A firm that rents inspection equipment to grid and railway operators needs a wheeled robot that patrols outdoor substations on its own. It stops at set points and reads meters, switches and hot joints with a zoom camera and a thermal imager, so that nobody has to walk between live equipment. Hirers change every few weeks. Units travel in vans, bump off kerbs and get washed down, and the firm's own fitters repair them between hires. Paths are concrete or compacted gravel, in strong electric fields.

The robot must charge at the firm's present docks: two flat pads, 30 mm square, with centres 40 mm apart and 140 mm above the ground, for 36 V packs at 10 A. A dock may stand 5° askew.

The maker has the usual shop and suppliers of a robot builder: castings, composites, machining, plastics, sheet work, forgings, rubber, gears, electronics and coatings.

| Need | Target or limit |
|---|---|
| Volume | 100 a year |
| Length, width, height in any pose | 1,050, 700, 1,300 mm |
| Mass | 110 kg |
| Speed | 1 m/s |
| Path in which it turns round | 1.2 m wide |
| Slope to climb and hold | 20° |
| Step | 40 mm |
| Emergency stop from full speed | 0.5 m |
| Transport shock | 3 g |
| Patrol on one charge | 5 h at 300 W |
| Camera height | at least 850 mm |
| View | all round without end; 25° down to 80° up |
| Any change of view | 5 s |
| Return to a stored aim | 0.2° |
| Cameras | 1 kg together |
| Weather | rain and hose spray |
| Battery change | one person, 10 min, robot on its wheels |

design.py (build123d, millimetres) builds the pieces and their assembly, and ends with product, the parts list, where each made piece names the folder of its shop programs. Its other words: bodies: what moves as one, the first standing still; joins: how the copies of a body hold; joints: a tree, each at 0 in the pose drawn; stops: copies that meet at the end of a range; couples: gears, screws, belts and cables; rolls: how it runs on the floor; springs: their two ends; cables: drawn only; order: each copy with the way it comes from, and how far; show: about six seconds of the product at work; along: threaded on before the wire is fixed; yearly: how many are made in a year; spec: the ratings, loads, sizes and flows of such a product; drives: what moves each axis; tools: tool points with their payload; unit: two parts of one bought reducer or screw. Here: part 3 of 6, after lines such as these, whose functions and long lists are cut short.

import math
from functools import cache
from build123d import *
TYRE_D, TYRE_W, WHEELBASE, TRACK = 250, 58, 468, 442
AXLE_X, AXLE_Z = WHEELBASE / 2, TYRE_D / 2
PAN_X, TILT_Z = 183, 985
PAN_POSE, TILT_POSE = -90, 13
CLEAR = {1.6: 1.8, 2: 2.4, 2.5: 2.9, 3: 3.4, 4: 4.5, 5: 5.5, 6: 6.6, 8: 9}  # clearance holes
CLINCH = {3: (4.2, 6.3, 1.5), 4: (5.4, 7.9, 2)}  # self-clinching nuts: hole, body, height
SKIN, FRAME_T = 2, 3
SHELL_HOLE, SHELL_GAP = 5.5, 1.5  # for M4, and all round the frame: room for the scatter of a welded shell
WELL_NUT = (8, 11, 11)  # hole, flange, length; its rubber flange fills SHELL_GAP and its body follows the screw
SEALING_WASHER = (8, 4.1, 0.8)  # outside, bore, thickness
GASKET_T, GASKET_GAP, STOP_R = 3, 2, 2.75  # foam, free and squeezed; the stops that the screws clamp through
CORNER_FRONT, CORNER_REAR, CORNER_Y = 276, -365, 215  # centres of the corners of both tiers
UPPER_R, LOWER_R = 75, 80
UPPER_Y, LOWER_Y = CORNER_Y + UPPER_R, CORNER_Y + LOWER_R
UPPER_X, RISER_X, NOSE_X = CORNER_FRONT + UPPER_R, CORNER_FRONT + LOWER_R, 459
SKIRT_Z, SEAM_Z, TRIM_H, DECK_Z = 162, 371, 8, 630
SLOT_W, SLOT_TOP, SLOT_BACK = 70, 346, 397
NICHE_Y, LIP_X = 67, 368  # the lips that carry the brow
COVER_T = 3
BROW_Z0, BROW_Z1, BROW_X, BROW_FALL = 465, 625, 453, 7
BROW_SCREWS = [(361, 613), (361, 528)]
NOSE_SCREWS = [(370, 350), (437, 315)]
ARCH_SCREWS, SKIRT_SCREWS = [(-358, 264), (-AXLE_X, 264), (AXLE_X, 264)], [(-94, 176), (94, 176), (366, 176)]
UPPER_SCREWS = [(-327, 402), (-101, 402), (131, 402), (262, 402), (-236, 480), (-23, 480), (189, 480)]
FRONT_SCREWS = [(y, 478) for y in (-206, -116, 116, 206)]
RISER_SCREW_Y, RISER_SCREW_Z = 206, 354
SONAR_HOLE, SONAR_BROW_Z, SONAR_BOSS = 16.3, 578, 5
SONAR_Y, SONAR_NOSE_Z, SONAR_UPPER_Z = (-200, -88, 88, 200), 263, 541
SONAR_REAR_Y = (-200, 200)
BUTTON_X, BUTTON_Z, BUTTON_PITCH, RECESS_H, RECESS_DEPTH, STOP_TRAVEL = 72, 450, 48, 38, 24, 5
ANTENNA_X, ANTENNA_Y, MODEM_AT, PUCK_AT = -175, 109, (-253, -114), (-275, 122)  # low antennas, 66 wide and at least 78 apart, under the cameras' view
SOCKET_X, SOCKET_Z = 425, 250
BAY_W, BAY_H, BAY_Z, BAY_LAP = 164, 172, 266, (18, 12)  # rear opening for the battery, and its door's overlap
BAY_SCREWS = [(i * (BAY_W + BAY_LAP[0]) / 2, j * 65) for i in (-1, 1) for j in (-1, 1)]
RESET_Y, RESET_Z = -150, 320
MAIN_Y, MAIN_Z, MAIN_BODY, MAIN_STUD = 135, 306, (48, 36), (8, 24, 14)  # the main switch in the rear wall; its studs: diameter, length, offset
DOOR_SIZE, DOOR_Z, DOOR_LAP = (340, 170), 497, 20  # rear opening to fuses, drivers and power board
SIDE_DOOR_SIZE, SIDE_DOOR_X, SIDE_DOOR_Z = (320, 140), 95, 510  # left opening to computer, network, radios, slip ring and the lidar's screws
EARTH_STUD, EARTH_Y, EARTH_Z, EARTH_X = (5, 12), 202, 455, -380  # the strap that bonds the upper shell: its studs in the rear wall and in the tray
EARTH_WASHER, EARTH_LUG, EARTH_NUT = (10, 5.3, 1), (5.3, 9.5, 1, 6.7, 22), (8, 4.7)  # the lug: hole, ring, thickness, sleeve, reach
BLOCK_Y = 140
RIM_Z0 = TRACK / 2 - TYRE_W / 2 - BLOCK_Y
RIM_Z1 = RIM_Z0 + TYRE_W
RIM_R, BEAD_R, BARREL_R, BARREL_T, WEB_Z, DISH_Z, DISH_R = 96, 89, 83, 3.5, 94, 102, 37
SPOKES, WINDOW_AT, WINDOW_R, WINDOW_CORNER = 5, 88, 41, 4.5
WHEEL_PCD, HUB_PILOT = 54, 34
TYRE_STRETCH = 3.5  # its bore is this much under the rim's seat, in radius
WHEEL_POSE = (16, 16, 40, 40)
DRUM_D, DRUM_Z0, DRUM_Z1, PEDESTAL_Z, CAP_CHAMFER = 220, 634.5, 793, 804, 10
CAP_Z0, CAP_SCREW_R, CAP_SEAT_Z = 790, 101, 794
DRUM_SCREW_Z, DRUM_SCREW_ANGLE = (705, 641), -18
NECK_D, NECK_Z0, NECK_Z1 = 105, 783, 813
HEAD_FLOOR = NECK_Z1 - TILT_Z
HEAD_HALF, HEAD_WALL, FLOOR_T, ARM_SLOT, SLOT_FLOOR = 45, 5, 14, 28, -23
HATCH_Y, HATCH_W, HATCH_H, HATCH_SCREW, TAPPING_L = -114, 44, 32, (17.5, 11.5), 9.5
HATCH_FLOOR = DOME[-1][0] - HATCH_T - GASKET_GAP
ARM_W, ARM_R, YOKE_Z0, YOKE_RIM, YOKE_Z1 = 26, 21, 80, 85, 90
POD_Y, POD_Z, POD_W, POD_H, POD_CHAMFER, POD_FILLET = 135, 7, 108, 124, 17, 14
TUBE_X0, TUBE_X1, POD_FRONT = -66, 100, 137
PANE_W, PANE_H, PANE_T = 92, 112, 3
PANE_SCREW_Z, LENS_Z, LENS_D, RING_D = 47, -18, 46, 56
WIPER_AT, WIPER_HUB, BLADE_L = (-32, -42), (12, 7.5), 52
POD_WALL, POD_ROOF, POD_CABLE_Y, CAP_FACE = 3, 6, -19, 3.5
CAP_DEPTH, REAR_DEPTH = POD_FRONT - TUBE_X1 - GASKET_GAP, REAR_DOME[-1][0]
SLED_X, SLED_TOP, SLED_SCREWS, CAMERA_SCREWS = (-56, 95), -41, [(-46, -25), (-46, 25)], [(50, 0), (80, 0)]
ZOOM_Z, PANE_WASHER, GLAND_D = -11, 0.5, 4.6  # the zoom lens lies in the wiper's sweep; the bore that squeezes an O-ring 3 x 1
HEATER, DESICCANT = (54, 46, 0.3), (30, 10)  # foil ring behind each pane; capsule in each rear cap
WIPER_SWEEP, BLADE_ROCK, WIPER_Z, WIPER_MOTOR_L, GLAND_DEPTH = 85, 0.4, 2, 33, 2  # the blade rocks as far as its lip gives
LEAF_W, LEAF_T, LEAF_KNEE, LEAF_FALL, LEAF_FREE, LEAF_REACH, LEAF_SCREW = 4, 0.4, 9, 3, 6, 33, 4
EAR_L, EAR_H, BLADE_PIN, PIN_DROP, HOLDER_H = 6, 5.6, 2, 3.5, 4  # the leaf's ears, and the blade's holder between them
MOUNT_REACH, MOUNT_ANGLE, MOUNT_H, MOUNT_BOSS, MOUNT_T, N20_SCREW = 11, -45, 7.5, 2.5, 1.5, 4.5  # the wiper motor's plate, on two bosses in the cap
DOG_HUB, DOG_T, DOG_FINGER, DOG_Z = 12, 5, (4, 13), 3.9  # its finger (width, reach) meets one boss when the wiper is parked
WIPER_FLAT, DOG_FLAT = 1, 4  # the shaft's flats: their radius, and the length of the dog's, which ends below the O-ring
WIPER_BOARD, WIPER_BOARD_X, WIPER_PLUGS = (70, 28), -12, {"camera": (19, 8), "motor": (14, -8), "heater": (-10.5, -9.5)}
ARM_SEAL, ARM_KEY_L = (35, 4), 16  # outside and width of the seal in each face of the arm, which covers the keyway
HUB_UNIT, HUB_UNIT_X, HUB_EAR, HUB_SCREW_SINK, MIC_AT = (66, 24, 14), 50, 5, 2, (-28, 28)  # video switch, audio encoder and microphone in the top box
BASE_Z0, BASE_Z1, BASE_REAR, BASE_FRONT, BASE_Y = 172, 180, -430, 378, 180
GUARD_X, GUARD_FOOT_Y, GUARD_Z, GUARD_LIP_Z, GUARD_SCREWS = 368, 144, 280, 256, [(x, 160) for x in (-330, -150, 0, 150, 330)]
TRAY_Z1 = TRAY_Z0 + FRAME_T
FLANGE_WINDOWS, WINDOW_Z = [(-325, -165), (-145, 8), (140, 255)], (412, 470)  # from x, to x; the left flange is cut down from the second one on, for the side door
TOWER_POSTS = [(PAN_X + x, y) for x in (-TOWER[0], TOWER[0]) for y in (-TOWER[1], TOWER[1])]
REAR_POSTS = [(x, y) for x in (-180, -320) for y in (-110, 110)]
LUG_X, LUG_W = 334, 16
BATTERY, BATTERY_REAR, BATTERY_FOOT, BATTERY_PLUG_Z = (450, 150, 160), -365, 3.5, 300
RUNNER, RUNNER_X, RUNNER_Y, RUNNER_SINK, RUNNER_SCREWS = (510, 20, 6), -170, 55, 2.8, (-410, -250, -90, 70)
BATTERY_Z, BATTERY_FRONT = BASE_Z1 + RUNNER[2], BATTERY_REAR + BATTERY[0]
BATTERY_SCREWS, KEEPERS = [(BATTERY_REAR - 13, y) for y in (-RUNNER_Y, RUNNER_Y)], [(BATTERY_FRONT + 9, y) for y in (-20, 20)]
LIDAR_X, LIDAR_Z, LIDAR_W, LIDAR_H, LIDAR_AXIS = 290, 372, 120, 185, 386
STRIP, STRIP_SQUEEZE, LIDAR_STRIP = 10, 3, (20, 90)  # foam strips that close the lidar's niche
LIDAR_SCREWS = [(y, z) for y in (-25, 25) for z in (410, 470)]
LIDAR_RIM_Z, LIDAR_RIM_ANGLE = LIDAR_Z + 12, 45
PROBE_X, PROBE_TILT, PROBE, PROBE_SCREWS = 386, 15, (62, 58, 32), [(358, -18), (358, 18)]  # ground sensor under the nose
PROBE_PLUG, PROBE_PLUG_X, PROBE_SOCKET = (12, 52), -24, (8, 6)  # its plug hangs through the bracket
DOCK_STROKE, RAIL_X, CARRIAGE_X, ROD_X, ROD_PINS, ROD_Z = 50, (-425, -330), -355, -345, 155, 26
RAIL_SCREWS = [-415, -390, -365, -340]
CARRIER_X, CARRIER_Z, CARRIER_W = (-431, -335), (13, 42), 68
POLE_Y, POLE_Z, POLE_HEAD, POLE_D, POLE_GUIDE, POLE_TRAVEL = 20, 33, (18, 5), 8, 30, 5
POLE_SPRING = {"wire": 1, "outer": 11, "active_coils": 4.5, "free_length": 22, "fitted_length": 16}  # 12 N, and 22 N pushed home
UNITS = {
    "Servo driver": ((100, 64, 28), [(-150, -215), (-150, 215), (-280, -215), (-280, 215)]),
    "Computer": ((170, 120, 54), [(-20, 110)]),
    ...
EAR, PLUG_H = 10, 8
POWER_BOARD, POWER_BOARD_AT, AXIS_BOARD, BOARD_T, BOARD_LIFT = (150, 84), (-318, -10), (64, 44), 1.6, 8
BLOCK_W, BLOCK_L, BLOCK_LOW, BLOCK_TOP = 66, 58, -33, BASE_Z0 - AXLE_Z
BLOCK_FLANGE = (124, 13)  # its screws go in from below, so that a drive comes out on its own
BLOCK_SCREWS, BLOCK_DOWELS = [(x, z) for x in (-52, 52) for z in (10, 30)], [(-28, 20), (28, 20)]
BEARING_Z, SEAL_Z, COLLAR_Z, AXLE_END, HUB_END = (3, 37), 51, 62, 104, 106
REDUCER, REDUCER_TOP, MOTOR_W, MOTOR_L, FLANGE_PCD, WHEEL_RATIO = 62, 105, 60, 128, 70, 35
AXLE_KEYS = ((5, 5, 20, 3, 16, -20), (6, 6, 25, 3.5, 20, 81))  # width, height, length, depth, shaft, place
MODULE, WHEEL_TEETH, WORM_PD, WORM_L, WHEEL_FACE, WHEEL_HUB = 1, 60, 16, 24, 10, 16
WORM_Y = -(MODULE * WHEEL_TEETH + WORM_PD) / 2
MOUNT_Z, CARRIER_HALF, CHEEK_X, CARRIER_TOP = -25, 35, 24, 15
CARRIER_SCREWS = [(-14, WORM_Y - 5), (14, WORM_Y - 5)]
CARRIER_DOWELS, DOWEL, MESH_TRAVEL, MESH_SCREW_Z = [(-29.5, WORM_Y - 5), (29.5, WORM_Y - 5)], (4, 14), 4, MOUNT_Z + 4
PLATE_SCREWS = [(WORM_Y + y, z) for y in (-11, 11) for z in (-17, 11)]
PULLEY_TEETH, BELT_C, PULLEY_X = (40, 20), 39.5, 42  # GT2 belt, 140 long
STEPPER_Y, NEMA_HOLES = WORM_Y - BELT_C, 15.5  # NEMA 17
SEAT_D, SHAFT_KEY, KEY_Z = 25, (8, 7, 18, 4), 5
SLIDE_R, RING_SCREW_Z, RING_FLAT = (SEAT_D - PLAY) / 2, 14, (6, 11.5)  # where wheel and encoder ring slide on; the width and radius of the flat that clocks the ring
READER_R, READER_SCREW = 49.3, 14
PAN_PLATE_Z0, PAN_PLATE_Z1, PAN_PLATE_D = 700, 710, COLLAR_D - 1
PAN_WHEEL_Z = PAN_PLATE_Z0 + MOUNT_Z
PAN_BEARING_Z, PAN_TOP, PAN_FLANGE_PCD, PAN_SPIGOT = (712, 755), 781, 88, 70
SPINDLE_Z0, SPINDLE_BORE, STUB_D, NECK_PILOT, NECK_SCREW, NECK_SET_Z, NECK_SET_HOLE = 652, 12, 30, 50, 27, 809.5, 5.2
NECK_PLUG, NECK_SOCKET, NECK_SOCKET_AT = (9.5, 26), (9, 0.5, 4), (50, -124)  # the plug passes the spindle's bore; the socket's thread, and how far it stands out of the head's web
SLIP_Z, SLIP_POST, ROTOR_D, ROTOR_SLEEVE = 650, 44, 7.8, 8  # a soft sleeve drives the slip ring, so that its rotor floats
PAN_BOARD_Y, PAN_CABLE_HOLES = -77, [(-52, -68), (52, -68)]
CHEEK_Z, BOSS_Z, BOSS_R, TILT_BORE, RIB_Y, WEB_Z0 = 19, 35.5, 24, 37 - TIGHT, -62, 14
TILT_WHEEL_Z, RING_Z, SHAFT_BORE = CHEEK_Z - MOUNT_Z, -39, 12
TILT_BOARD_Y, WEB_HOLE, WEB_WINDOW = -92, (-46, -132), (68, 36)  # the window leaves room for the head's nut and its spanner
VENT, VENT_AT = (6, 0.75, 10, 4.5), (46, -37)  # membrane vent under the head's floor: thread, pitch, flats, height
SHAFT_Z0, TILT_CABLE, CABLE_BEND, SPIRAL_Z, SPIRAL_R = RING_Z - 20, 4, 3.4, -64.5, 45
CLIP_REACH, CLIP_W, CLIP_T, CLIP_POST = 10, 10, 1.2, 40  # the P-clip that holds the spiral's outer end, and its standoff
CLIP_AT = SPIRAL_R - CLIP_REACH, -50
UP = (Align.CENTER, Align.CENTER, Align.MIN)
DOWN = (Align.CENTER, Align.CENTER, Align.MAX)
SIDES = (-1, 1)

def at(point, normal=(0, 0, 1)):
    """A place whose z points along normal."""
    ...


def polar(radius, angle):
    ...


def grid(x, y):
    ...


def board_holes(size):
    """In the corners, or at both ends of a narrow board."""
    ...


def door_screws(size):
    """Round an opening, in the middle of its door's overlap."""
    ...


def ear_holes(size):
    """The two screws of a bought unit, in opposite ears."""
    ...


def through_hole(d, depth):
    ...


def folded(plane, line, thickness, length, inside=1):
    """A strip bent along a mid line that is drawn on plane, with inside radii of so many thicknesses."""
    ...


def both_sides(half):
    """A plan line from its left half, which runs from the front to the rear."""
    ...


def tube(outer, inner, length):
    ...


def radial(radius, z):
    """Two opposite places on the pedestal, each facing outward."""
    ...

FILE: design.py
@cache
def make_camera_sled():
    foot, top = POD_WALL - POD_H / 2 + SKIN / 2, SLED_TOP - SKIN / 2
    with BuildPart() as sled:
        add(folded(Plane.YZ.offset(SLED_X[0]), [(-31, foot), (-15, foot), (-15, top), (15, top), (15, foot), (31, foot)], SKIN, SLED_X[1] - SLED_X[0]))
        with Locations(*[(x, y, foot + SKIN / 2) for x, y in SLED_SCREWS], *[(WIPER_BOARD_X + x, y, SLED_TOP) for x, y in board_holes(WIPER_BOARD)]):
            through_hole(CLINCH[3][0], SKIN)
        with Locations(*[(x, y, SLED_TOP) for x, y in CAMERA_SCREWS]):
            through_hole(CLEAR[3], SKIN)
    return sled.part


# ---------------------------------------------------------------- standard parts
CAP_HEADS = {1.6: (3, 1.5), 3: (5.5, 2.5), 4: (7, 3), 5: (8.5, 4), 6: (10, 5), 8: (13, 6)}  # head, key
BUTTON_HEADS = {3: (5.7, 1.65, 2), 4: (7.6, 2.2, 2.5), 8: (14, 4.4, 5)}  # head, height, key
PAN_HEADS = {2.2: (4, 1.6), 2.9: (5.6, 2.4)}


@cache
def make_screw(standard):
    """A screw by its name, such as ISO4762 M4x10."""
    kind, size = standard.split()
    d, length = map(float, size.lstrip("M").split("x"))
    r, tip, head, key, top = d / 2, 0.1 * d, [], d / 2, 0
    if kind == "ISO4762":
        (wide, key), top = CAP_HEADS[d], d
        head = [(wide / 2, 0), (wide / 2, d - tip), (wide / 2 - tip, d)]
    elif kind == "ISO7380":
        wide, top, key = BUTTON_HEADS[d]
        head = [(wide / 2, 0), (wide / 2, 0.15 * top), (0.42 * wide, 0.6 * top), (0.65 * key, top)]
    elif kind == "TAPPING":
        wide, top = PAN_HEADS[d]
        head = [(wide / 2, 0), (wide / 2, top / 2), (wide / 3, top)]
    with BuildPart() as screw:
        with BuildSketch(Plane.XZ):
            Polygon((0, -length), (r - tip, -length), (r, tip - length), (r, 0), *head, (0, top), align=None)
        revolve(axis=Axis.Z)
        if kind != "ROD":
            with BuildSketch(Plane.XY.offset(top)):
                RegularPolygon(key / 2, 6, major_radius=False)
            extrude(amount=-0.55 * (top or d), mode=Mode.SUBTRACT)
    return screw.part


@cache
def make_nut(d, flats, height):
    with BuildPart() as nut:
        with BuildSketch():
            RegularPolygon(flats / 2, 6, major_radius=False)
            Circle(d / 2, mode=Mode.SUBTRACT)
        extrude(amount=height)
    return nut.part


@cache
def make_clinch_nut(d):
    """Its body stands on z = 0, its shank lies in the sheet below."""
    hole, body, height = CLINCH[d]
    with BuildPart() as nut:
        Cylinder(body / 2, height, align=UP)
        Cylinder(hole / 2, 0.9, align=DOWN)
        Cylinder(d / 2, 2 * height, mode=Mode.SUBTRACT)
    return nut.part


@cache
def make_well_nut():
    """Its flange lies on z = 0; the bulge that the screw draws up behind the sheet is left out."""
    hole, flange, length = WELL_NUT
    with BuildPart() as nut:
        with BuildSketch(Plane.XZ):
            Polygon((2, -length), (hole / 2, -length), (hole / 2, 0), (flange / 2, 0), (flange / 2 - 1, SHELL_GAP), (2.1, SHELL_GAP), (2.1, 6 - length), (2, 6 - length), align=None)
        revolve(axis=Axis.Z)
    return nut.part


@cache
def make_insert():
    """Heat-set, M3 x 4."""
    with BuildPart() as insert:
        Cylinder(2, 4, align=DOWN)
        through_hole(3, 4)
    return insert.part


@cache
def make_lock_nut():
    """ISO 10511 M3."""
    with BuildPart() as nut:
        add(make_nut(3, 5.5, 2.4))
        Cylinder(2.6, 4, align=UP)
        Cylinder(1.5, 4, align=UP, mode=Mode.SUBTRACT)
    return nut.part


@cache
def make_keeper():
    """Shoulder screw 8 x 10, M6; the shoulder stands on z = 0."""
    with BuildPart() as screw:
        with BuildSketch(Plane.XZ):
            Polygon((0, -11), (3, -11), (3, 0), (4, 0), (4, 10), (6.5, 10), (6.5, 15.5), (0, 15.5), align=None)
        revolve(axis=Axis.Z)
        with BuildSketch(Plane.XY.offset(15.5)):
            RegularPolygon(2, 6, major_radius=False)
        extrude(amount=-3.3, mode=Mode.SUBTRACT)
    return screw.part


@cache
def make_ring_terminal(hole, ring, thickness, sleeve, reach):
    """The lead leaves along +x."""
    with BuildPart() as terminal:
        Cylinder(ring / 2, thickness, align=UP)
        Box(8, 4, thickness, align=(Align.MIN, Align.CENTER, Align.MIN))
        with Locations(at((7.8, 0, sleeve / 2 - 0.45), (1, 0, 0))):
            Cylinder(sleeve / 2, reach - 7.8, align=UP)
        Cylinder(hole / 2, thickness, align=UP, mode=Mode.SUBTRACT)
    return terminal.part


@cache
def make_cable_clip():
    """A P-clip, closed: its legs lie on z = 0 round the screw, and the cable runs along y."""
    loop = TILT_CABLE / 2 + CLIP_T
    with BuildPart() as clip:
        with BuildSketch(Plane.XZ):
            with Locations((CLIP_REACH, loop)):
                Circle(loop)
            with Locations((CLIP_REACH, 0)):
                Rectangle(CLIP_REACH + CLIP_W / 2, 2 * CLIP_T, align=(Align.MAX, Align.MIN))
            with Locations((CLIP_REACH, loop)):
                Circle(TILT_CABLE / 2, mode=Mode.SUBTRACT)
        extrude(amount=CLIP_W / 2, both=True)
        Cylinder(CLEAR[4] / 2, 2 * CLIP_T, align=UP, mode=Mode.SUBTRACT)
    return clip.part


@cache
def make_vent():
    """Its head stands on z = 0; the membrane under the head's cap is left out."""
    d, _, flats, height = VENT
    with BuildPart() as vent:
        with BuildSketch():
            RegularPolygon(flats / 2, 6, major_radius=False)
        extrude(amount=height)
        Cylinder(d / 2, 7, align=DOWN)
        through_hole(d / 2, 7)
    return vent.part


@cache
def make_o_ring(bore, cord):
    with BuildPart() as ring:
        Torus((bore + cord) / 2, cord / 2)
    return ring.part


@cache
def make_strip(width, height):
    """Foam that the piece in front of x = 0 squeezes."""
    with BuildPart() as strip:
        with Locations((STRIP_SQUEEZE, 0)):
            Box(STRIP, width, height, align=(Align.MAX, Align.CENTER, Align.MIN))
    return strip.part


@cache
def make_standoff(d, length):
    """Male below z = 0, female above."""
    with BuildPart() as standoff:
        with BuildSketch():
            RegularPolygon(CAP_HEADS[d][0] / 2, 6, major_radius=False)
        extrude(amount=length)
        Cylinder(d / 2, 6, align=DOWN)
        with Locations((0, 0, length)):
            through_hole(d, min(length - 1, 10))
    return standoff.part


@cache
def make_spacer(outer, inner, length):
    return tube(outer, inner, length)


@cache
def make_disc(d, height):
    with BuildPart() as disc:
        Cylinder(d / 2, height, align=UP)
    return disc.part


@cache
def make_key(width, height, length):
    """DIN 6885 A, standing on x = 0 along z."""
    with BuildPart() as key:
        with BuildSketch(Plane.YZ):
            SlotOverall(length, width, rotation=90)
        extrude(amount=height)
    return key.part


@cache
def make_shaft_circlip(groove, thickness, lug, back, hole, wide, gap):
    """DIN 471, as it sits in its groove."""
    inner, across = groove / 2, (gap + wide) / 2
    with BuildPart() as ring:
        with BuildSketch() as flat:
            with Locations((0, 0.2 * back)):
                Circle(inner + 0.8 * back)
            with Locations((-across, -0.6 * inner), (across, -0.6 * inner)):
                Rectangle(wide, inner + lug, align=(Align.CENTER, Align.MAX))
            Circle(inner + lug, mode=Mode.INTERSECT)
            Circle(inner, mode=Mode.SUBTRACT)
            Rectangle(gap, inner + 2 * lug, align=(Align.CENTER, Align.MAX), mode=Mode.SUBTRACT)
            fillet(flat.vertices(), 0.15 * back)
            with Locations(*[(side * across, -math.sqrt((inner + lug - hole) ** 2 - across**2)) for side in SIDES]):
                Circle(hole / 2, mode=Mode.SUBTRACT)
        extrude(amount=thickness)
    return ring.part


@cache
def make_bore_circlip(groove, thickness, lug, back, hole, gap):
    """DIN 472, as it sits in its groove."""
    outer = groove / 2
    reach, across = outer - lug + hole, gap / 2 + hole
    turn = math.asin(across / reach)
    with BuildPart() as ring:
        with BuildSketch() as flat:
            Circle(outer + back)
            with Locations((0, -0.2 * back)):
                Circle(outer - 0.8 * back, mode=Mode.SUBTRACT)
            with Locations(Rot(0, 0, math.degrees(turn)) * Pos(-gap / 4, -outer)):
                Rectangle(2 * hole + gap / 2, 2 * lug)
            mirror(about=Plane.YZ)
            Circle(outer, mode=Mode.INTERSECT)
            Rectangle(gap, 2 * outer, align=(Align.CENTER, Align.MAX), mode=Mode.SUBTRACT)
            fillet(flat.vertices(), 0.2 * back)
            with Locations(*[(side * across, -reach * math.cos(turn)) for side in SIDES]):
                Circle(hole / 2, mode=Mode.SUBTRACT)
        extrude(amount=thickness)
    return ring.part


@cache
def make_inner_ring(bore, outer, width):
    return tube(bore + 0.32 * (outer - bore), bore, width)


@cache
def make_outer_ring(bore, outer, width, flange=0):
    """With its balls and shields, which stand back from the faces."""
    r, land = (bore + 0.34 * (outer - bore)) / 2, (outer - 0.3 * (outer - bore)) / 2
    with BuildPart() as ring:
        with BuildSketch(Plane.XZ):
            Polygon((r, 0.4), (land, 0.4), (land, 0), (outer / 2, 0), (outer / 2, width), (land, width), (land, width - 0.4), (r, width - 0.4), align=None)
            if flange:
                with Locations((land, width)):
                    Rectangle(flange / 2 - land, 1.5, align=(Align.MIN, Align.MAX))
        revolve(axis=Axis.Z)
    return ring.part


@cache
def make_seal(bore, outer, width):
    """A rotary shaft seal; its open side is at +z."""
    r, h = bore / 2, (outer - bore) / 2
    section = [(0.93, 0), (1, 0.1), (1, 0.9), (0.93, 1), (0.74, 1), (0.72, 0.28), (0.32, 0.28), (0.36, 0.88), (0.23, 0.95), (0, 0.72), (0.2, 0.28), (0, 0.1), (0.22, 0)]
    with BuildPart() as seal:
        with BuildSketch(Plane.XZ):
            Polygon(*[(r + a * h, b * width) for a, b in section], align=None)
        revolve(axis=Axis.Z)
    return seal.part


@cache
def make_grommet(bore, places):
    """Snaps into a 20 mm hole of the tray, and grips and seals its cables."""
    with BuildPart() as grommet:
        with BuildSketch(Plane.XZ):
            Polygon((0, -FRAME_T - 3), (9.5, -FRAME_T - 3), (11.5, -FRAME_T - 0.5), (11.5, -FRAME_T), (10, -FRAME_T), (10, 0), (13, 0), (12, 2.5), (0, 2.5), align=None)
        revolve(axis=Axis.Z)
        with Locations(*places):
            Cylinder(bore / 2, 20, mode=Mode.SUBTRACT)
    return grommet.part


def pitch_radius(teeth):
    return teeth / math.pi


@cache
def make_pulley(teeth, bore):
    """GT2, for a belt 6 wide."""
    r = pitch_radius(teeth) - 0.25
    with BuildPart() as pulley:
        with BuildSketch(Plane.XY.offset(8)):
            Circle(r)
            with PolarLocations(r, teeth):
                Rectangle(1.5, 1.2, mode=Mode.SUBTRACT)
        extrude(amount=7)
        with Locations((0, 0, 7), (0, 0, 15)):
            Cylinder(r + 1.5, 1, align=UP)
        Cylinder(bore / 2 + 5, 7, align=UP)
        Cylinder(bore / 2, 16, align=UP, mode=Mode.SUBTRACT)
        with Locations(at((bore / 2 + 5, 0, 3.5), (1, 0, 0))):
            through_hole(4, bore / 2 + 5)
    return pulley.part


@cache
def make_belt():
    """Round the large pulley at the origin and the small one on -x; without its teeth."""
    def loop(offset):
        large, small = (pitch_radius(teeth) + offset for teeth in PULLEY_TEETH)
        angle = 90 + math.degrees(math.asin((large - small) / BELT_C))
        a, b = polar(large, angle), polar(small, angle)
        return Wire([Edge.make_three_point_arc((a[0], -a[1]), (large, 0), a), Edge.make_line(a, (b[0] - BELT_C, b[1])),
                     Edge.make_three_point_arc((b[0] - BELT_C, b[1]), (-BELT_C - small, 0), (b[0] - BELT_C, -b[1])), Edge.make_line((b[0] - BELT_C, -b[1]), (a[0], -a[1]))])
    with BuildPart() as belt:
        extrude(Face(loop(0.6), [loop(-0.25)]), amount=6, dir=(0, 0, 1))
    return belt.part

# ---------------------------------------------------------------- bought units
@cache
def make_tyre():
    r, half, mid, bead = TYRE_D / 2, TYRE_W / 2, (RIM_Z0 + RIM_Z1) / 2, BEAD_R - TYRE_STRETCH
    with BuildPart() as tyre:
        with BuildSketch(Plane.XZ) as section:
            Polygon((bead, mid - half + 4), (RIM_R + 1, mid - half + 4), (RIM_R + 8, mid - half), (r, mid - half), (r, mid + half), (RIM_R + 8, mid + half), (RIM_R + 1, mid + half - 4), (bead, mid + half - 4), align=None)
            fillet(section.vertices().group_by(Axis.X)[-1], 11)
            with Locations(*[(r, mid + z) for z in (-15, -5, 5, 15)]):
                Rectangle(6, 2.5, mode=Mode.SUBTRACT)
        revolve(axis=Axis.Z)
        with Locations((0, 0, mid)), PolarLocations(r, 48):
            Box(5, 2.5, TYRE_W, mode=Mode.SUBTRACT)
    return tyre.part


@cache
def make_reducer_case():
    """In the bearing block's coordinates."""
    with BuildPart() as case:
        Box(REDUCER, REDUCER, REDUCER, align=DOWN)
        fillet(case.edges().filter_by(Axis.Z), 4)
        Cylinder(20.98, BEARING_Z[0], align=UP)
        Cylinder(17, BEARING_Z[0], align=UP, mode=Mode.SUBTRACT)
        through_hole(24.2, 3)
        with Locations((0, 0, -2.9)):
            through_hole(32.2, REDUCER - 5.8)
        with PolarLocations(FLANGE_PCD / 2, 4, 45):
            through_hole(5, 14)
        with Locations(MOTOR_PLACE):
            Cylinder(MOTOR_W / 2 - 1, REDUCER_TOP - REDUCER / 2, align=DOWN)
            Box(MOTOR_W, MOTOR_W, 18, align=DOWN)
            through_hole(50, 3)
            through_hole(24.2, REDUCER_TOP)
            with Locations((0, 0, -39.9)):
                through_hole(44.2, 30.2)
            with PolarLocations(FLANGE_PCD / 2, 4, 45):
                through_hole(5, 14)
    return case.part


@cache
def make_reducer_output():
    width, height, _, depth, shaft_d, _ = AXLE_KEYS[0]
    with BuildPart() as output:
        with Locations((0, 0, -1)):
            Cylinder(12, 2, align=DOWN)
            with Locations((0, 0, -2)):
                Cylinder(16, REDUCER - 6, align=DOWN)
            through_hole(shaft_d, 40)
            Box(shaft_d / 2 - depth + height + 0.3, width, 40, align=(Align.MIN, Align.CENTER, Align.MAX), mode=Mode.SUBTRACT)
    return output.part


@cache
def make_reducer_input():
    with BuildPart() as sun:
        with Locations((0, 0, -5)):
            Cylinder(12, REDUCER_TOP - 22, align=DOWN)
            with Locations((0, 0, -35)):
                Cylinder(22, 30, align=DOWN)
            through_hole(14, 28)
            Box(9.3, 5, 28, align=(Align.MIN, Align.CENTER, Align.MAX), mode=Mode.SUBTRACT)
    return sun.part


@cache
def make_motor_case():
    """60 mm servo flange: pilot 50, four holes on a circle of 70. Brake and encoder sit in the upper third."""
    with BuildPart() as case:
        Box(MOTOR_W, MOTOR_W, 8, align=UP)
        with BuildSketch(Plane.XY.offset(8)):
            Rectangle(MOTOR_W, MOTOR_W)
            with Locations(*grid(MOTOR_W / 2, MOTOR_W / 2)):
                RectangleRounded(21, 21, 5, mode=Mode.SUBTRACT)
        extrude(amount=MOTOR_L - 30)
        Cylinder(MOTOR_W / 2 - 2, MOTOR_L, align=UP)
        Cylinder(24.98, 3, align=DOWN)
        with Locations((0, 0, MOTOR_L)):
            Cylinder(8, PLUG_H, align=UP)
        with Locations((0, 0, MOTOR_L - 10)):
            through_hole(14.2, MOTOR_L)
        with Locations((0, 0, 70)):
            through_hole(30.6, 55)
        with Locations((0, 0, 8)), PolarLocations(FLANGE_PCD / 2, 4, 45):
            through_hole(CLEAR[5], 8)
    return case.part


@cache
def make_motor_rotor():
    with BuildPart() as rotor:
        with Locations((0, 0, -30)):
            Cylinder(7, MOTOR_L + 19.9, align=UP)
            Box(9, 5, 22, align=(Align.MIN, Align.CENTER, Align.MIN))
        with Locations((0, 0, 15.1)):
            Cylinder(15, 54.8, align=UP)
    return rotor.part


@cache
def make_stepper_case():
    with BuildPart() as case:
        Box(42.3, 42.3, 40, align=DOWN)
        chamfer(case.edges().filter_by(Axis.Z), 4.5)
        Cylinder(11, 2, align=UP)
        with Locations((0, 0, 2)):
            through_hole(5.1, 38)
        with Locations(*grid(NEMA_HOLES, NEMA_HOLES)):
            through_hole(3, 4.5)
    return case.part


def d_shaft(d, length, inside, flat):
    with BuildPart() as shaft:
        with Locations((0, 0, length)):
            Cylinder(d / 2, length + inside, align=DOWN)
            with Locations((d - 0.5, 0)):
                Box(d, d, flat, align=DOWN, mode=Mode.SUBTRACT)
    return shaft.part


@cache
def make_stepper_shaft():
    return d_shaft(5, 24, 35.9, 17)


@cache
def make_wiper_motor():
    with BuildPart() as case:
        Box(12, 10, WIPER_MOTOR_L, align=DOWN)
        Cylinder(2, 0.8, align=UP)
        with Locations((0, 0, 0.8)):
            through_hole(3.1, 9)
        with Locations((-N20_SCREW, 0), (N20_SCREW, 0)):
            through_hole(1.6, 2)
    return case.part


@cache
def make_wiper_shaft():
    with BuildPart() as shaft:
        add(d_shaft(3, MOUNT_T + MOUNT_H + CAP_FACE + PANE_T + WIPER_Z + WIPER_HUB[1], 8.1, 6))
        with Locations((WIPER_FLAT, 0, DOG_Z + DOG_T / 2)):
            Box(3, 3, DOG_FLAT, align=(Align.MIN, Align.CENTER, Align.CENTER), mode=Mode.SUBTRACT)
    return shaft.part


@cache
def make_wiper_blade():
    """About its holder's pin."""
    back, lip = -HOLDER_H / 2, -BLADE_PLACE.position.Z - WIPER_Z
    with BuildPart() as blade:
        with BuildSketch(Plane.YZ):
            Polygon((-0.25, lip), (0.25, lip), (0.4, back - 0.8), (1.5, back - 0.6), (1.5, back), (-1.5, back), (-1.5, back - 0.6), (-0.4, back - 0.8), align=None)
        extrude(amount=BLADE_L / 2, both=True)
    return blade.part


@cache
def make_encoder_ring():
    with BuildPart() as ring:
        Cylinder(31.8, 10, align=UP)
        Cylinder(19.5, 18, align=UP)
        Cylinder(SEAT_D / 2, 18, align=UP, mode=Mode.SUBTRACT)
        with Locations(at((19.5, 0, RING_SCREW_Z), (1, 0, 0))):
            through_hole(4, 19.5)
    return ring.part


@cache
def make_encoder_reader():
    with BuildPart() as reader:
        with Locations((0, READER_R - 4.5)):
            Box(35, 25, 10, align=UP)
        with Locations(*[(side * READER_SCREW, READER_R, 10) for side in SIDES]):
            through_hole(CLEAR[3], 10)
    return reader.part


@cache
def make_slip_ring_stator():
    with BuildPart() as stator:
        Cylinder(22, 2.4, align=DOWN)
        Cylinder(11, 28, align=DOWN)
        through_hole(ROTOR_D + 0.2, 24)
        with PolarLocations(17.5, 3):
            through_hole(CLEAR[3], 2.4)
    return stator.part


@cache
def make_slip_ring_rotor():
    with BuildPart() as rotor:
        with Locations((0, 0, 12)):
            Cylinder(ROTOR_D / 2, 35.9, align=DOWN)
    return rotor.part


@cache
def make_neck_socket():
    """Fitted from behind: its neck passes the head's web, whose near face is z = 0."""
    (d, _, proud), web = NECK_SOCKET, CHEEK_Z - WEB_Z0
    with BuildPart() as socket:
        with Locations((0, 0, -web)):
            Cylinder(d / 2, web + proud, align=UP)
            Cylinder(6, 2.5, align=DOWN)
            Cylinder(d / 2, 8, align=DOWN)
        with Locations((0, 0, proud)):
            through_hole(7, 10)
    return socket.part


@cache
def make_neck_plug():
    """Latched in its socket, whose mouth is z = 0."""
    with BuildPart() as plug:
        Cylinder(NECK_PLUG[0] / 2, NECK_PLUG[1], align=UP)
        chamfer(plug.edges().sort_by(Axis.Z)[-1], 1.5)
        Cylinder(3.5, 10, align=DOWN)
    return plug.part


@cache
def make_unit(size, hole=CLEAR[4], ear=2):
    """A boxed unit with two ears, cooling grooves along its sides and a row of plugs on top."""
    length, width, height = size
    with BuildPart() as unit:
        Box(length, width, height, align=UP)
        fillet(unit.edges().filter_by(Axis.Z), 3)
        Box(length + 2 * EAR, width, ear, align=UP)
        with Locations(*[(0, side * width / 2, z) for side in SIDES for z in range(8, height - 3, 7)]):
            Box(length - 10, 5, 3, mode=Mode.SUBTRACT)
        with Locations((0, 0, height)):
            Box(length - 12, 14, PLUG_H, align=UP)
        with Locations(*[(x, y, ear) for x, y in ear_holes(size)]):
            through_hole(hole, ear)
    return unit.part


@cache
def make_battery():
    (length, width, height), keel = BATTERY, RUNNER_Y - RUNNER[1] / 2 - 0.5
    with BuildPart() as battery:
        with Locations((BATTERY_REAR + length / 2, 0, BATTERY_Z)):
            Box(length, width, height, align=UP)
        fillet(battery.edges().filter_by(Axis.Z), 6)
        with BuildSketch(Plane.XY.offset(BATTERY_Z)):  # the keel's nose finds the runners
            Polygon(*both_sides([(BATTERY_FRONT - 5, keel - 10), (BATTERY_FRONT - 45, keel), (BATTERY_REAR, keel)]), align=None)
        extrude(amount=4, dir=(0, 0, -1))
        with BuildSketch(Plane.XY.offset(BATTERY_Z)):  # feet
            with Locations((BATTERY_REAR, 0)):
                RectangleRounded(44, width - 14, 4)
            with Locations((BATTERY_FRONT, 0)):
                RectangleRounded(32, 64, 4)
            with Locations(*BATTERY_SCREWS):
                Circle(CLEAR[6] / 2 + 0.2, mode=Mode.SUBTRACT)
            with Locations(*[(x + 10, y) for x, y in KEEPERS]):
                SlotCenterToCenter(21, 9, mode=Mode.SUBTRACT)
        extrude(amount=BATTERY_FOOT)
        with BuildSketch(Plane.XY.offset(BATTERY_Z + 50)):  # handle
            with Locations((BATTERY_REAR, 0)):
                RectangleRounded(84, 96, 14)
                RectangleRounded(68, 84, 8, mode=Mode.SUBTRACT)
        extrude(amount=14)
        with Locations(BATTERY_SOCKET):
            Cylinder(20, 8, align=DOWN)
            through_hole(32, 12)
    return battery.part


@cache
def make_battery_plug():
    """On the battery's socket; its leads leave sideways, along -x."""
    with BuildPart() as plug:
        Box(40, 44, 32, align=UP)
        fillet(plug.edges().filter_by(Axis.Z), 6)
        Cylinder(16, 10, align=DOWN)
    return plug.part


def lidar_plan(rear, inset=0):
    with BuildSketch(mode=Mode.PRIVATE) as plan:
        with Locations((LIDAR_AXIS, 0)):
            Circle(LIDAR_W / 2 - inset)
            Rectangle(LIDAR_AXIS - rear, LIDAR_W - 2 * inset, align=(Align.MAX, Align.CENTER))
    return plan.sketch.face()


def lidar_mouth(inset):
    """The opening for the beam, seen from the side."""
    with BuildSketch(Plane.XZ.offset(-LIDAR_W), mode=Mode.PRIVATE) as mouth:
        with Locations((LIDAR_AXIS - 27 + inset, LIDAR_Z + 6 + 2 * inset)):
            RectangleRounded(200, 80 - 4 * inset, 16 - inset, align=(Align.MIN, Align.MIN))
    return Solid.extrude(mouth.sketch.face(), (0, -2 * LIDAR_W, 0))


@cache
def make_lidar_case():
    with BuildPart() as case:
        extrude(Pos(0, 0, LIDAR_Z) * lidar_plan(LIDAR_X), amount=LIDAR_H, dir=(0, 0, 1))
        add(lidar_mouth(0), mode=Mode.SUBTRACT)
        with Locations(*[at((LIDAR_X, y, z), (-1, 0, 0)) for y, z in LIDAR_SCREWS]):
            through_hole(6, 12)
    return case.part


@cache
def make_lidar_hood():
    with BuildPart() as optics:
        extrude(Pos(0, 0, LIDAR_Z) * lidar_plan(LIDAR_X, 1.5), amount=LIDAR_H, dir=(0, 0, 1))
        add(lidar_mouth(0), mode=Mode.INTERSECT)
        add(lidar_mouth(6), mode=Mode.SUBTRACT)
        with Locations((LIDAR_AXIS, 0, LIDAR_Z + 17)):
            Cone(43, 51, 58, align=UP)
        add(lidar_mouth(0), mode=Mode.INTERSECT)
        with Locations(*LIDAR_RIM_SCREWS):
            Cylinder(3.2, 1, align=UP, mode=Mode.SUBTRACT)
            through_hole(3, 7)
    return optics.part


@cache
def make_brow_strip():
    """Foam round the lidar's nose, inside the brow's lower edge."""
    with BuildPart() as strip:
        with BuildSketch(Plane.XY.offset(BROW_Z0)):
            add(lidar_plan(UPPER_X + 1, 0.1 - STRIP))
            add(lidar_plan(UPPER_X), mode=Mode.SUBTRACT)
        extrude(amount=STRIP)
    return strip.part


@cache
def make_probe():
    length, width, height = PROBE
    with BuildPart() as probe:
        Box(length, width, height, align=UP)
        fillet(probe.edges().filter_by(Axis.Z), 3)
        with Locations(*[(0, side * width / 2, height / 2) for side in SIDES]):
            Box(length - 12, 6, 10, mode=Mode.SUBTRACT)
        for z in (6, height - 7):  # the seams of its base and lid
            with BuildSketch(Plane.XY.offset(z)):
                Rectangle(length, width)
                RectangleRounded(length - 3, width - 3, 2, mode=Mode.SUBTRACT)
            extrude(amount=1.5, mode=Mode.SUBTRACT)
        with Locations(*[at((0, side * 18, 0), (0, 0, -1)) for side in SIDES]):
            through_hole(4, 9)
        with Locations(at((PROBE_PLUG_X, 0, 0), (0, 0, -1))):
            through_hole(PROBE_SOCKET[0], PROBE_SOCKET[1] + 1)
    return probe.part


@cache
def make_probe_plug():
    """Moulded on the sensor's lead; its z runs down from the sensor."""
    (d, length), (thread_d, depth) = PROBE_PLUG, PROBE_SOCKET
    with BuildPart() as plug:
        with BuildSketch(Plane.XZ):
            Polygon((0, -depth), (thread_d / 2, -depth), (thread_d / 2, 0), (d / 2, 0), (d / 2, length - 14), (d / 4, length), (0, length), align=None)
        revolve(axis=Axis.Z)
    return plug.part


@cache
def make_panel_part(head_d, head_h, edge, d, depth):
    """A round head on a threaded neck that passes through a panel at z = 0."""
    with BuildPart() as part:
        Cylinder(head_d / 2, head_h, align=UP)
        fillet(part.edges().sort_by(Axis.Z)[-1], edge)
        Cylinder(d / 2, depth, align=DOWN)
    return part.part


@cache
def make_main_switch():
    """Fitted from inside: its neck and key pass through the wall, whose outer face is z = 0."""
    (width, depth), (stud, length, offset) = MAIN_BODY, MAIN_STUD
    with BuildPart() as switch:
        with BuildSketch(Plane.XY.offset(-SKIN)):
            RectangleRounded(width, width, 8)
        extrude(amount=-depth)
        with Locations((0, 0, -SKIN)):
            Cylinder(11, SKIN + 8, align=UP)
        with BuildSketch(Plane.XY.offset(8)):
            SlotOverall(18, 6, rotation=90)
        extrude(amount=14)
        with Locations(*[(0, side * offset, -SKIN - depth) for side in SIDES]):
            Cylinder(stud / 2, length, align=DOWN)
    return switch.part


@cache
def make_stop_button():
    with BuildPart() as body:
        add(make_panel_part(29.5, 11, 1, 22, 47))
        with Locations((0, 0, 11)):
            through_hole(18.2, STOP_TRAVEL + 4)
    return body.part


@cache
def make_stop_button_head():
    with BuildPart() as head:
        with Locations((0, 0, 20)):
            Cylinder(15, 17, align=UP)
            fillet(head.edges().sort_by(Axis.Z)[-1], 9)
            fillet(head.edges().sort_by(Axis.Z)[0], 1.5)
            Cylinder(9, 13, align=DOWN)
    return head.part


def camera(width, height, axis_z, rear, lens_d):
    """A camera block on the sled, about the pod's axis."""
    front = POD_FRONT - PANE_T - CAP_FACE - 2
    with BuildPart() as block:
        with Locations((rear, 0, axis_z)):
            Box(front - 22 - rear, width, height, align=(Align.MIN, Align.CENTER, Align.CENTER))
        with Locations((rear + 6, 0, SLED_TOP)):
            Box(50, 24, 14, align=(Align.MIN, Align.CENTER, Align.MIN))
        with Locations(at((front, 0, axis_z), (1, 0, 0))):
            Cylinder(lens_d / 2, 22, align=DOWN)
            through_hole(lens_d - 6, 2)
        with Locations(*[at((x, y, SLED_TOP), (0, 0, -1)) for x, y in CAMERA_SCREWS]):
            through_hole(3, 7)
    return block.part


@cache
def make_zoom_camera():
    return camera(50, 60, ZOOM_Z, 34, 48)


@cache
def make_thermal_camera():
    return camera(44, 44, LENS_Z, 34, 43)


@cache
def make_rail():
    with BuildPart() as rail:
        with Locations(((RAIL_X[0] + RAIL_X[1]) / 2, 0)):
            Box(RAIL_X[1] - RAIL_X[0], 12, 8, align=UP)
            with Locations((0, -6, 5.5), (0, 6, 5.5)):
                Box(RAIL_X[1] - RAIL_X[0], 2, 2, mode=Mode.SUBTRACT)
        with Locations(*[(x, 0, 8) for x in RAIL_SCREWS]):
            CounterBoreHole(1.75, 3, 4.5, 8)
    return rail.part


@cache
def make_carriage():
    with BuildPart() as carriage:
        with Locations((CARRIAGE_X, 0, CARRIER_Z[0])):
            Box(34.7, 27, 10, align=DOWN)
            with Locations((0, 0, -4.9)):
                Box(34.7, 12.1, 8, align=DOWN, mode=Mode.SUBTRACT)
            with Locations((0, -6, -7.5), (0, 6, -7.5)):
                Box(34.7, 1.9, 1.9)
            with Locations(*grid(7.5, 10)):
                through_hole(3, 3.5)
    return carriage.part


@cache
def make_push_rod_case():
    """Along x from its rod's eye, drawn in; the eyes lie on z = 0."""
    with BuildPart() as case:
        with Locations((16, 0, 4)):
            Box(ROD_PINS - 24, 18, 18, align=(Align.MIN, Align.CENTER, Align.CENTER))
        with Locations((ROD_PINS - 8, 11, 4)):
            Box(70, 40, 20, align=(Align.MAX, Align.CENTER, Align.CENTER))
        with Locations((ROD_PINS, 0)):
            Box(18, 10, 8, align=UP)
            Cylinder(2.1, 8, align=UP, mode=Mode.SUBTRACT)
        with Locations(at((16, 0, 4), (-1, 0, 0))):
            through_hole(8.1, 95.1)
    return case.part


@cache
def make_push_rod():
    with BuildPart() as rod:
        with Locations(at((0, 0, 4), (1, 0, 0))):
            Cylinder(4, 111, align=UP)
        Cylinder(5, 8, align=UP)
        Cylinder(2.1, 8, align=UP, mode=Mode.SUBTRACT)
    return rod.part


@cache
def make_seam_trim():
    """Edge trim on the lower shell, cut to length and left open under the lidar."""
    middle, span = (CORNER_FRONT + CORNER_REAR) / 2, CORNER_FRONT - CORNER_REAR
    with BuildPart() as trim:
        for outer, inner, height, mode in ((LOWER_R + 1.2, UPPER_R, TRIM_H, Mode.ADD), (LOWER_R, LOWER_R - SKIN, TRIM_H / 2, Mode.SUBTRACT)):
            with BuildSketch(Plane.XY.offset(SEAM_Z - TRIM_H / 2)):
                with Locations((middle, 0)):
                    RectangleRounded(span + 2 * outer, 2 * (CORNER_Y + outer), outer)
                    RectangleRounded(span + 2 * inner, 2 * (CORNER_Y + inner), inner, mode=Mode.SUBTRACT)
            extrude(amount=height, mode=mode)
        with Locations((RISER_X, 0, SEAM_Z)):
            Box(40, 2 * (NICHE_Y + SKIN), 40, mode=Mode.SUBTRACT)
    return trim.part


# ---------------------------------------------------------------- places
NOSE_SONARS = [at((NOSE_X, y, SONAR_NOSE_Z), (1, 0, 0)) for y in SONAR_Y]
REAR_SONARS = [at((CORNER_REAR - LOWER_R, y, SONAR_NOSE_Z), (-1, 0, 0)) for y in SONAR_REAR_Y]
UPPER_SONARS = [at((UPPER_X, y, SONAR_UPPER_Z), (1, 0, 0)) for y in SONAR_Y]
BROW_SONAR = at((BROW_X + SONAR_BOSS, 0, SONAR_BROW_Z), (1, 0, 0))
SOCKET = at((SOCKET_X, SLOT_W / 2, SOCKET_Z), (0, -1, 0))
RESET = at((CORNER_REAR - LOWER_R, RESET_Y, RESET_Z), (-1, 0, 0))
MAIN_SWITCH = Plane(origin=(CORNER_REAR - LOWER_R, MAIN_Y, MAIN_Z), x_dir=(0, -1, 0), z_dir=(-1, 0, 0)).location
RISER_SCREWS = [at((RISER_X, side * RISER_SCREW_Y, RISER_SCREW_Z), (1, 0, 0)) for side in SIDES]
NOSE_CAP_SCREWS = [at((x, side * (NICHE_Y + COVER_T), z), (0, side, 0)) for side in SIDES for x, z in NOSE_SCREWS]
BROW_SCREW_PLACES = [at((x, side * (NICHE_Y + COVER_T), z), (0, side, 0)) for side in SIDES for x, z in BROW_SCREWS]
CUP = Plane(origin=(BUTTON_X, SKIN - UPPER_Y, BUTTON_Z), x_dir=(1, 0, 0), z_dir=(0, -1, 0)).location
DOOR, BAY, BATTERY_SOCKET = (Plane(origin=(x, 0, z), x_dir=(0, -1, 0), z_dir=(-1, 0, 0)).location
                             for x, z in ((CORNER_REAR - UPPER_R, DOOR_Z), (CORNER_REAR - LOWER_R, BAY_Z), (BATTERY_REAR - 8, BATTERY_PLUG_Z)))
SIDE_DOOR = Plane(origin=(SIDE_DOOR_X, UPPER_Y, SIDE_DOOR_Z), x_dir=(-1, 0, 0), z_dir=(0, 1, 0)).location
DOORS = [(DOOR, DOOR_SIZE), (SIDE_DOOR, SIDE_DOOR_SIZE)]
DOOR_SEATS = [place * Pos(x, y) for place, size in DOORS for x, y in door_screws(size)]
SIDE_SCREWS = [(x, side, z) for side in SIDES for x, z in UPPER_SCREWS if side < 0 or x < FLANGE_WINDOWS[1][0] or z < WINDOW_Z[0]]  # none where the side door is
EARTHS = [Plane(origin=(CORNER_REAR - UPPER_R + SKIN, EARTH_Y, EARTH_Z), x_dir=(0, 0, -1), z_dir=(1, 0, 0)).location, Pos(EARTH_X, EARTH_Y, TRAY_Z1) * Rot(0, 0, 180)]  # wall, tray
EARTH_LUGS = [earth * Pos(0, 0, EARTH_WASHER[2]) for earth in EARTHS]
LIDAR_RIM_SCREWS = [Pos(LIDAR_AXIS, 0, LIDAR_RIM_Z) * Rot(0, 0, side * LIDAR_RIM_ANGLE) * at((LIDAR_W / 2 - 2, 0, 0), (1, 0, 0)) for side in SIDES]
ANTENNAS = [Pos(ANTENNA_X, side * ANTENNA_Y, DECK_Z) for side in SIDES]
MODEM_PUCK, PUCK = Pos(*MODEM_AT, DECK_Z), Pos(*PUCK_AT, DECK_Z)
CORNERS = [(1, -1), (1, 1), (-1, -1), (-1, 1)]  # front right, front left, rear right, rear left
DRIVES = [Plane(origin=(end * AXLE_X, side * BLOCK_Y, AXLE_Z), x_dir=(-side, 0, 0), z_dir=(0, side, 0)).location for end, side in CORNERS]
WHEELS = [drive * Rot(0, 0, turn) for drive, turn in zip(DRIVES, WHEEL_POSE)]
PAN = Pos(PAN_X, 0, 0)
TURNED = PAN * Rot(0, 0, PAN_POSE)
HEAD = TURNED * Plane(origin=(0, 0, TILT_Z), x_dir=(-1, 0, 0), z_dir=(0, 1, 0)).location
TILTED = TURNED * Pos(0, 0, TILT_Z) * Rot(0, -TILT_POSE, 0)
HEAD_SIDES = [HEAD, HEAD * Rot(0, 180, 0)]  # left, right
PODS = [TILTED * Pos(0, side * POD_Y, POD_Z) for side in (1, -1)]  # left, right
FORWARD, REARWARD = Plane.YZ.location, Plane.YZ.location * Rot(0, 180, 0)

FLIP = Rot(180, 0, 0)
MOTOR_PLACE = Plane(origin=(0, REDUCER_TOP, -REDUCER / 2), x_dir=(1, 0, 0), z_dir=(0, 1, 0)).location
MOTORS = [drive * MOTOR_PLACE for drive in DRIVES]
DOCK = Pos(0, 0, BASE_Z0) * FLIP
POLES = [DOCK * Plane(origin=(CARRIER_X[0] + POLE_GUIDE, side * POLE_Y, POLE_Z), x_dir=(0, side, 0), z_dir=(-1, 0, 0)).location for side in SIDES]  # left, right
SPRING_SEATS = [pole * Pos(0, 0, POLE_GUIDE + POLE_TRAVEL - POLE_SPRING["fitted_length"]) for pole in POLES]
PROBE_PLACE = Pos(PROBE_X, 0, BASE_Z0 - FRAME_T / 2) * Rot(0, PROBE_TILT, 0) * Pos(PROBE[0] / 2 + 11, 0, FRAME_T / 2)
UNIT_SCREWS = [(x + dx, y + dy) for size, spots in UNITS.values() for x, y in spots for dx, dy in ear_holes(size)]
SONARS = NOSE_SONARS + REAR_SONARS + UPPER_SONARS + [BROW_SONAR]
BUTTONS = [CUP * Pos(side * BUTTON_PITCH / 2, 0, -RECESS_DEPTH) for side in SIDES]  # stop, power
SHAFT = HEAD * Rot(0, 0, -TILT_POSE)
GEARS = [PAN * Pos(0, 0, PAN_WHEEL_Z) * FLIP, HEAD * Pos(0, 0, TILT_WHEEL_Z)]  # the worm drives of pan and tilt
GEAR_POSES = [-PAN_POSE - 90, -TILT_POSE]
WORM_WHEELS = [gear * Rot(0, 0, turn + 90) for gear, turn in zip(GEARS, GEAR_POSES)]
ALONG_WORM = Plane(origin=(0, WORM_Y, 0), x_dir=(0, 1, 0), z_dir=(1, 0, 0)).location
WORM_AXES = [gear * ALONG_WORM for gear in GEARS]
WORMS = [axis * Rot(0, 0, -turn * WHEEL_TEETH) for axis, turn in zip(WORM_AXES, GEAR_POSES)]
STEPPERS = [axis * Pos(-BELT_C, 0, CARRIER_HALF) for axis in WORM_AXES]
RINGS = [TURNED * Pos(0, 0, PAN_PLATE_Z0) * FLIP, SHAFT * Pos(0, 0, RING_Z) * FLIP]
READERS = [GEARS[0] * Pos(0, 0, MOUNT_Z), HEAD * Pos(0, 0, RING_Z) * Rot(0, 180, 0)]
SLIP = PAN * Rot(0, 0, DRUM_SCREW_ANGLE)
NECK_JOINT = HEAD * Pos(*NECK_SOCKET_AT, WEB_Z0) * FLIP
HEAD_SEAT = TURNED * Pos(0, 0, NECK_Z1 + FLOOR_T)
VENT_PLACE = Plane(origin=(VENT_AT[0], HEAD_FLOOR, VENT_AT[1]), x_dir=(1, 0, 0), z_dir=(0, -1, 0)).location  # in the head's coordinates
ARM_SEALS = [side * Pos(0, 0, ARM_W / 2 - ARM_SEAL[1]) for side in (SHAFT, SHAFT * FLIP)]
REEL = SHAFT * Pos(0, 0, SHAFT_Z0) * FLIP
CLIP_FOOT = HEAD * Pos(*CLIP_AT, -CHEEK_Z) * FLIP
CLIP = CLIP_FOOT * Pos(0, 0, CLIP_POST)
BOARD_FEET = [(Pos(*POWER_BOARD_AT, TRAY_Z1), POWER_BOARD), (PAN * Pos(0, PAN_BOARD_Y, PAN_PLATE_Z1), AXIS_BOARD), (HEAD * Pos(0, TILT_BOARD_Y, WEB_Z0) * Rot(0, 180, 0), AXIS_BOARD)]
BOARD_FEET += [(pod * Pos(WIPER_BOARD_X, 0, SLED_TOP), WIPER_BOARD) for pod in PODS]
BOARDS = [foot * Pos(0, 0, BOARD_LIFT) for foot, _ in BOARD_FEET]
SIDE_COVERS = [side * Pos(0, 0, HEAD_HALF + GASKET_GAP) for side in HEAD_SIDES]
FRONT_CAPS = [pod * FORWARD * Pos(0, 0, TUBE_X1 + GASKET_GAP) for pod in PODS]
REAR_CAPS = [pod * REARWARD * Pos(0, 0, GASKET_GAP - TUBE_X0) for pod in PODS]
PANES = [cap * Pos(0, 0, CAP_DEPTH - PANE_T) for cap in FRONT_CAPS]
HEATERS = [pane * Pos(0, z, -HEATER[2]) for pane, z in zip(PANES, (LENS_Z, ZOOM_Z))]
MOUNT_SCREWS = [polar(side * MOUNT_REACH, MOUNT_ANGLE) for side in SIDES]
WIPER_MOTORS = [pane * Pos(*WIPER_AT, -CAP_FACE - MOUNT_H - MOUNT_T) for pane in PANES]
DOG_ANGLE = MOUNT_ANGLE + math.degrees(math.asin((MOUNT_BOSS + 0.05 + DOG_FINGER[0] / 2) / MOUNT_REACH))
DOGS = [motor * Pos(0, 0, DOG_Z) for motor in WIPER_MOTORS]
WIPERS = [pane * Pos(*WIPER_AT, PANE_T + WIPER_Z) for pane in PANES]
LEAF_KNEE_PLACE = Pos(LEAF_KNEE, 0, WIPER_HUB[1] + LEAF_T / 2) * Rot(0, LEAF_FALL, 0)
BLADE_PLACE = Pos((LEAF_KNEE_PLACE * Pos(LEAF_REACH, 0, -PIN_DROP)).position)
BLADES = [wiper * BLADE_PLACE for wiper in WIPERS]
HATCHES = [cover * Pos(0, HATCH_Y, HATCH_FLOOR) for cover in SIDE_COVERS]
TOP_COVER = TILTED * Pos(0, 0, YOKE_Z1 + GASKET_GAP)
HUB_UNITS = [TILTED * Pos(end * HUB_UNIT_X, 0, YOKE_Z1) * Rot(0, 0, 90) for end in (1, -1)]  # video, audio
HUB_SCREWS = grid(HUB_UNIT_X, (HUB_UNIT[0] + EAR) / 2)
OUTWARD = at((0, 0, 0), (1, 0, 0))  # a radial screw on +x


def spread(places, points, z=0, turn=Pos()):
    """Every point at height z on every place."""
    return [place * Pos(x, y, z) * turn for place in places for x, y in points]


def circle(diameter, count, start=0):
    return [polar(diameter / 2, start + k * 360 / count) for k in range(count)]


def set_screw(place, seat, length, z, turn=0):
    """The place of a radial set screw whose tip bears at that radius."""
    return place * Rot(0, 0, turn) * Pos(seat + length, 0, z) * OUTWARD


def on_tray(name):
    return [Pos(x, y, TRAY_Z1) * make_unit(UNITS[name][0]) for x, y in UNITS[name][1]]


HERE = [Pos()]
SEALED = {  # the seats of screws whose holes open into the dry room; each has a sealing washer
    "Shell": [at((x, side * UPPER_Y, z), (0, side, 0)) for x, side, z in SIDE_SCREWS] + [at((UPPER_X, y, z), (1, 0, 0)) for y, z in FRONT_SCREWS],
    "Pedestal": spread([PAN], circle(2 * CAP_SCREW_R, 4, 45), CAP_SEAT_Z),
    "Drum": [PAN * place for place in radial(DRUM_D / 2, DRUM_SCREW_Z[0])],
    "Collar": [PAN * place for place in radial(DRUM_D / 2, DRUM_SCREW_Z[1])],
}
WASHER_SEATS = [(name, seat) for name, seats in SEALED.items() for seat in seats]
ARCH_SEATS, SKIRT_SEATS = ([[at((x, side * LOWER_Y, z), (0, side, 0)) for x, z in points] for side in SIDES] for points in (ARCH_SCREWS, SKIRT_SCREWS))  # right, left
# Screws in metal have a nylon locking patch, which also shuts the threads that lead outside; those in ASA covers are drawn to 0.15 N m.
# The patches are left out
SCREWS = {
    "Reducer screw": ("ISO4762 M5x60", spread(DRIVES, circle(FLANGE_PCD, 4, 45), BLOCK_L - 10)),
    "Motor screw": ("ISO4762 M5x20", spread(MOTORS, circle(FLANGE_PCD, 4, 45), 8)),
    "Block screw": ("ISO4762 M6x20", [drive * at((x, BLOCK_TOP - BLOCK_FLANGE[1], z), (0, -1, 0)) for drive in DRIVES for x, z in BLOCK_SCREWS]),
    "Axle screw": ("ISO7380 M8x20", spread(WHEELS, [(0, 0)], HUB_END + 4)),
    "Wheel screw": ("ISO4762 M6x18", spread(WHEELS, circle(WHEEL_PCD, SPOKES, 36), DISH_Z)),
    "Guard screw": ("ISO4762 M6x10", [Pos(x, side * y, BASE_Z1 + SKIN) for side in SIDES for x, y in GUARD_SCREWS]),
    "Runner screw": ("ISO7380 M4x10", [Pos(x, side * RUNNER_Y, BATTERY_Z - RUNNER_SINK) for side in SIDES for x in RUNNER_SCREWS]),
    "Battery screw": ("ISO4762 M6x20", spread(HERE, BATTERY_SCREWS, BATTERY_Z + BATTERY_FOOT)),
    "Battery door screw": ("ISO7380 M4x8", spread([BAY], BAY_SCREWS, SKIN)),
    "Post screw": ("ISO4762 M8x25", spread(HERE, TOWER_POSTS + REAR_POSTS, BASE_Z0, FLIP)),
    "Tray screw": ("ISO4762 M8x20", spread(HERE, REAR_POSTS, TRAY_Z1)),
    "Tower stud": ("ROD M8x35", spread(HERE, TOWER_POSTS, TRAY_Z1 + 16)),
    "Tower screw": ("ISO4762 M8x25", spread(HERE, TOWER_POSTS, PAN_PLATE_Z1)),

    "Rail screw": ("ISO4762 M3x10", [DOCK * Pos(x, 0, 3.5) for x in RAIL_SCREWS]),
    "Carriage screw": ("ISO4762 M3x16", spread([DOCK * Pos(CARRIAGE_X, 0)], grid(7.5, 10), ROD_Z)),
    "Rod screw": ("ISO4762 M4x20", [DOCK * Pos(ROD_X, 0, ROD_Z + 8)]),
    "Anchor screw": ("ISO4762 M4x40", [DOCK * Pos(ROD_X + ROD_PINS, 0, ROD_Z + 8)]),
    "Pole screw": ("ISO7380 M4x10", spread(POLES, [(0, 0)], -1.8, FLIP)),
    "Bracket screw": ("ISO4762 M4x10", spread(HERE, PROBE_SCREWS, BASE_Z0 - FRAME_T, FLIP)),
    "Probe screw": ("ISO7380 M4x10", spread([PROBE_PLACE], [(0, -18), (0, 18)], -FRAME_T, FLIP)),
    "Lug screw": ("ISO4762 M4x12", [Pos(LUG_X, side * RISER_SCREW_Y, TRAY_Z1) for side in SIDES]),
    "Unit screw": ("ISO4762 M4x8", spread(HERE, UNIT_SCREWS, TRAY_Z1 + 2)),
    "Lidar screw": ("ISO4762 M6x12", [at((LIDAR_X - FRAME_T, y, z), (-1, 0, 0)) for y, z in LIDAR_SCREWS]),
    "Lidar rim screw": ("ISO7380 M3x6", LIDAR_RIM_SCREWS),
    "Skirt screw": ("ISO7380 M4x12", sum(SKIRT_SEATS, [])),
    "Arch screw": ("ISO7380 M4x16", sum(ARCH_SEATS, [])),
    "Riser screw": ("ISO7380 M4x10", RISER_SCREWS),
    "Shell screw": ("ISO7380 M4x16", spread(SEALED["Shell"], [(0, 0)], SEALING_WASHER[2])),
    "Door screw": ("ISO7380 M4x10", spread(DOOR_SEATS, [(0, 0)], GASKET_GAP + SKIN)),
    "Nose screw": ("ISO7380 M3x8", NOSE_CAP_SCREWS),
    "Brow screw": ("ISO7380 M3x8", BROW_SCREW_PLACES),
    "Board screw": ("ISO4762 M3x6", [board * Pos(x, y, BOARD_T) for board, (_, size) in zip(BOARDS, BOARD_FEET) for x, y in board_holes(size)]),
    "Pan housing screw": ("ISO4762 M5x16", spread([PAN], circle(PAN_FLANGE_PCD, 4, 45), PAN_PLATE_Z1 + 8)),
    "Pan carrier screw": ("ISO4762 M5x30", spread(GEARS[:1], CARRIER_SCREWS, MOUNT_Z - 18, FLIP)),
    "Tilt carrier screw": ("ISO4762 M5x50", spread(GEARS[1:], CARRIER_SCREWS, MOUNT_Z - 2 * CHEEK_Z, FLIP)),
    "Mesh screw": ("ISO4026 M4x8", [gear * at((CARRIER_DOWELS[0][0], CARRIER_DOWELS[0][1] - DOWEL[0] / 2 - 8, MESH_SCREW_Z), (0, -1, 0)) for gear in GEARS]),
    "Plate screw": ("ISO4762 M3x8", [gear * at((CARRIER_HALF + FRAME_T, y, z), (1, 0, 0)) for gear in GEARS for y, z in PLATE_SCREWS]),
    "Stepper screw": ("ISO4762 M3x6", spread(STEPPERS, grid(NEMA_HOLES, NEMA_HOLES), FRAME_T)),
    "Worm pulley screw": ("ISO4026 M4x5", [set_screw(worm, 4, 5, PULLEY_X + 3.5) for worm in WORMS]),
    "Motor pulley screw": ("ISO4026 M4x5", [set_screw(stepper, 2, 5, PULLEY_X + 3.5 - CARRIER_HALF) for stepper in STEPPERS]),
    "Ring screw": ("ISO4026 M4x8", [set_screw(ring, RING_FLAT[1], 8, RING_SCREW_Z) for ring in RINGS]),
    "Reader screw": ("ISO4762 M3x16", spread(READERS, [(side * READER_SCREW, READER_R) for side in SIDES], 10)),
    "Slip ring screw": ("ISO4762 M3x6", spread([SLIP], circle(35, 3), SLIP_Z - SKIN - 2.4, FLIP)),
    "Slip bracket screw": ("ISO4762 M4x8", spread([SLIP], circle(2 * SLIP_POST, 2), SLIP_Z - SKIN, FLIP)),
    "Drum screw": ("ISO7380 M4x10", spread(SEALED["Drum"], [(0, 0)], SEALING_WASHER[2])),
    "Collar screw": ("ISO7380 M4x16", spread(SEALED["Collar"], [(0, 0)], SEALING_WASHER[2])),
    "Pedestal screw": ("ISO7380 M4x12", spread(SEALED["Pedestal"], [(0, 0)], SEALING_WASHER[2])),
    "Neck screw": ("ISO4762 M5x20", spread([TURNED], grid(NECK_SCREW, NECK_SCREW), NECK_Z0 + 20, FLIP)),
    "Neck set screw": ("ISO4026 M5x12", [set_screw(TURNED, STUB_D / 2, 12, NECK_SET_Z, 180)]),
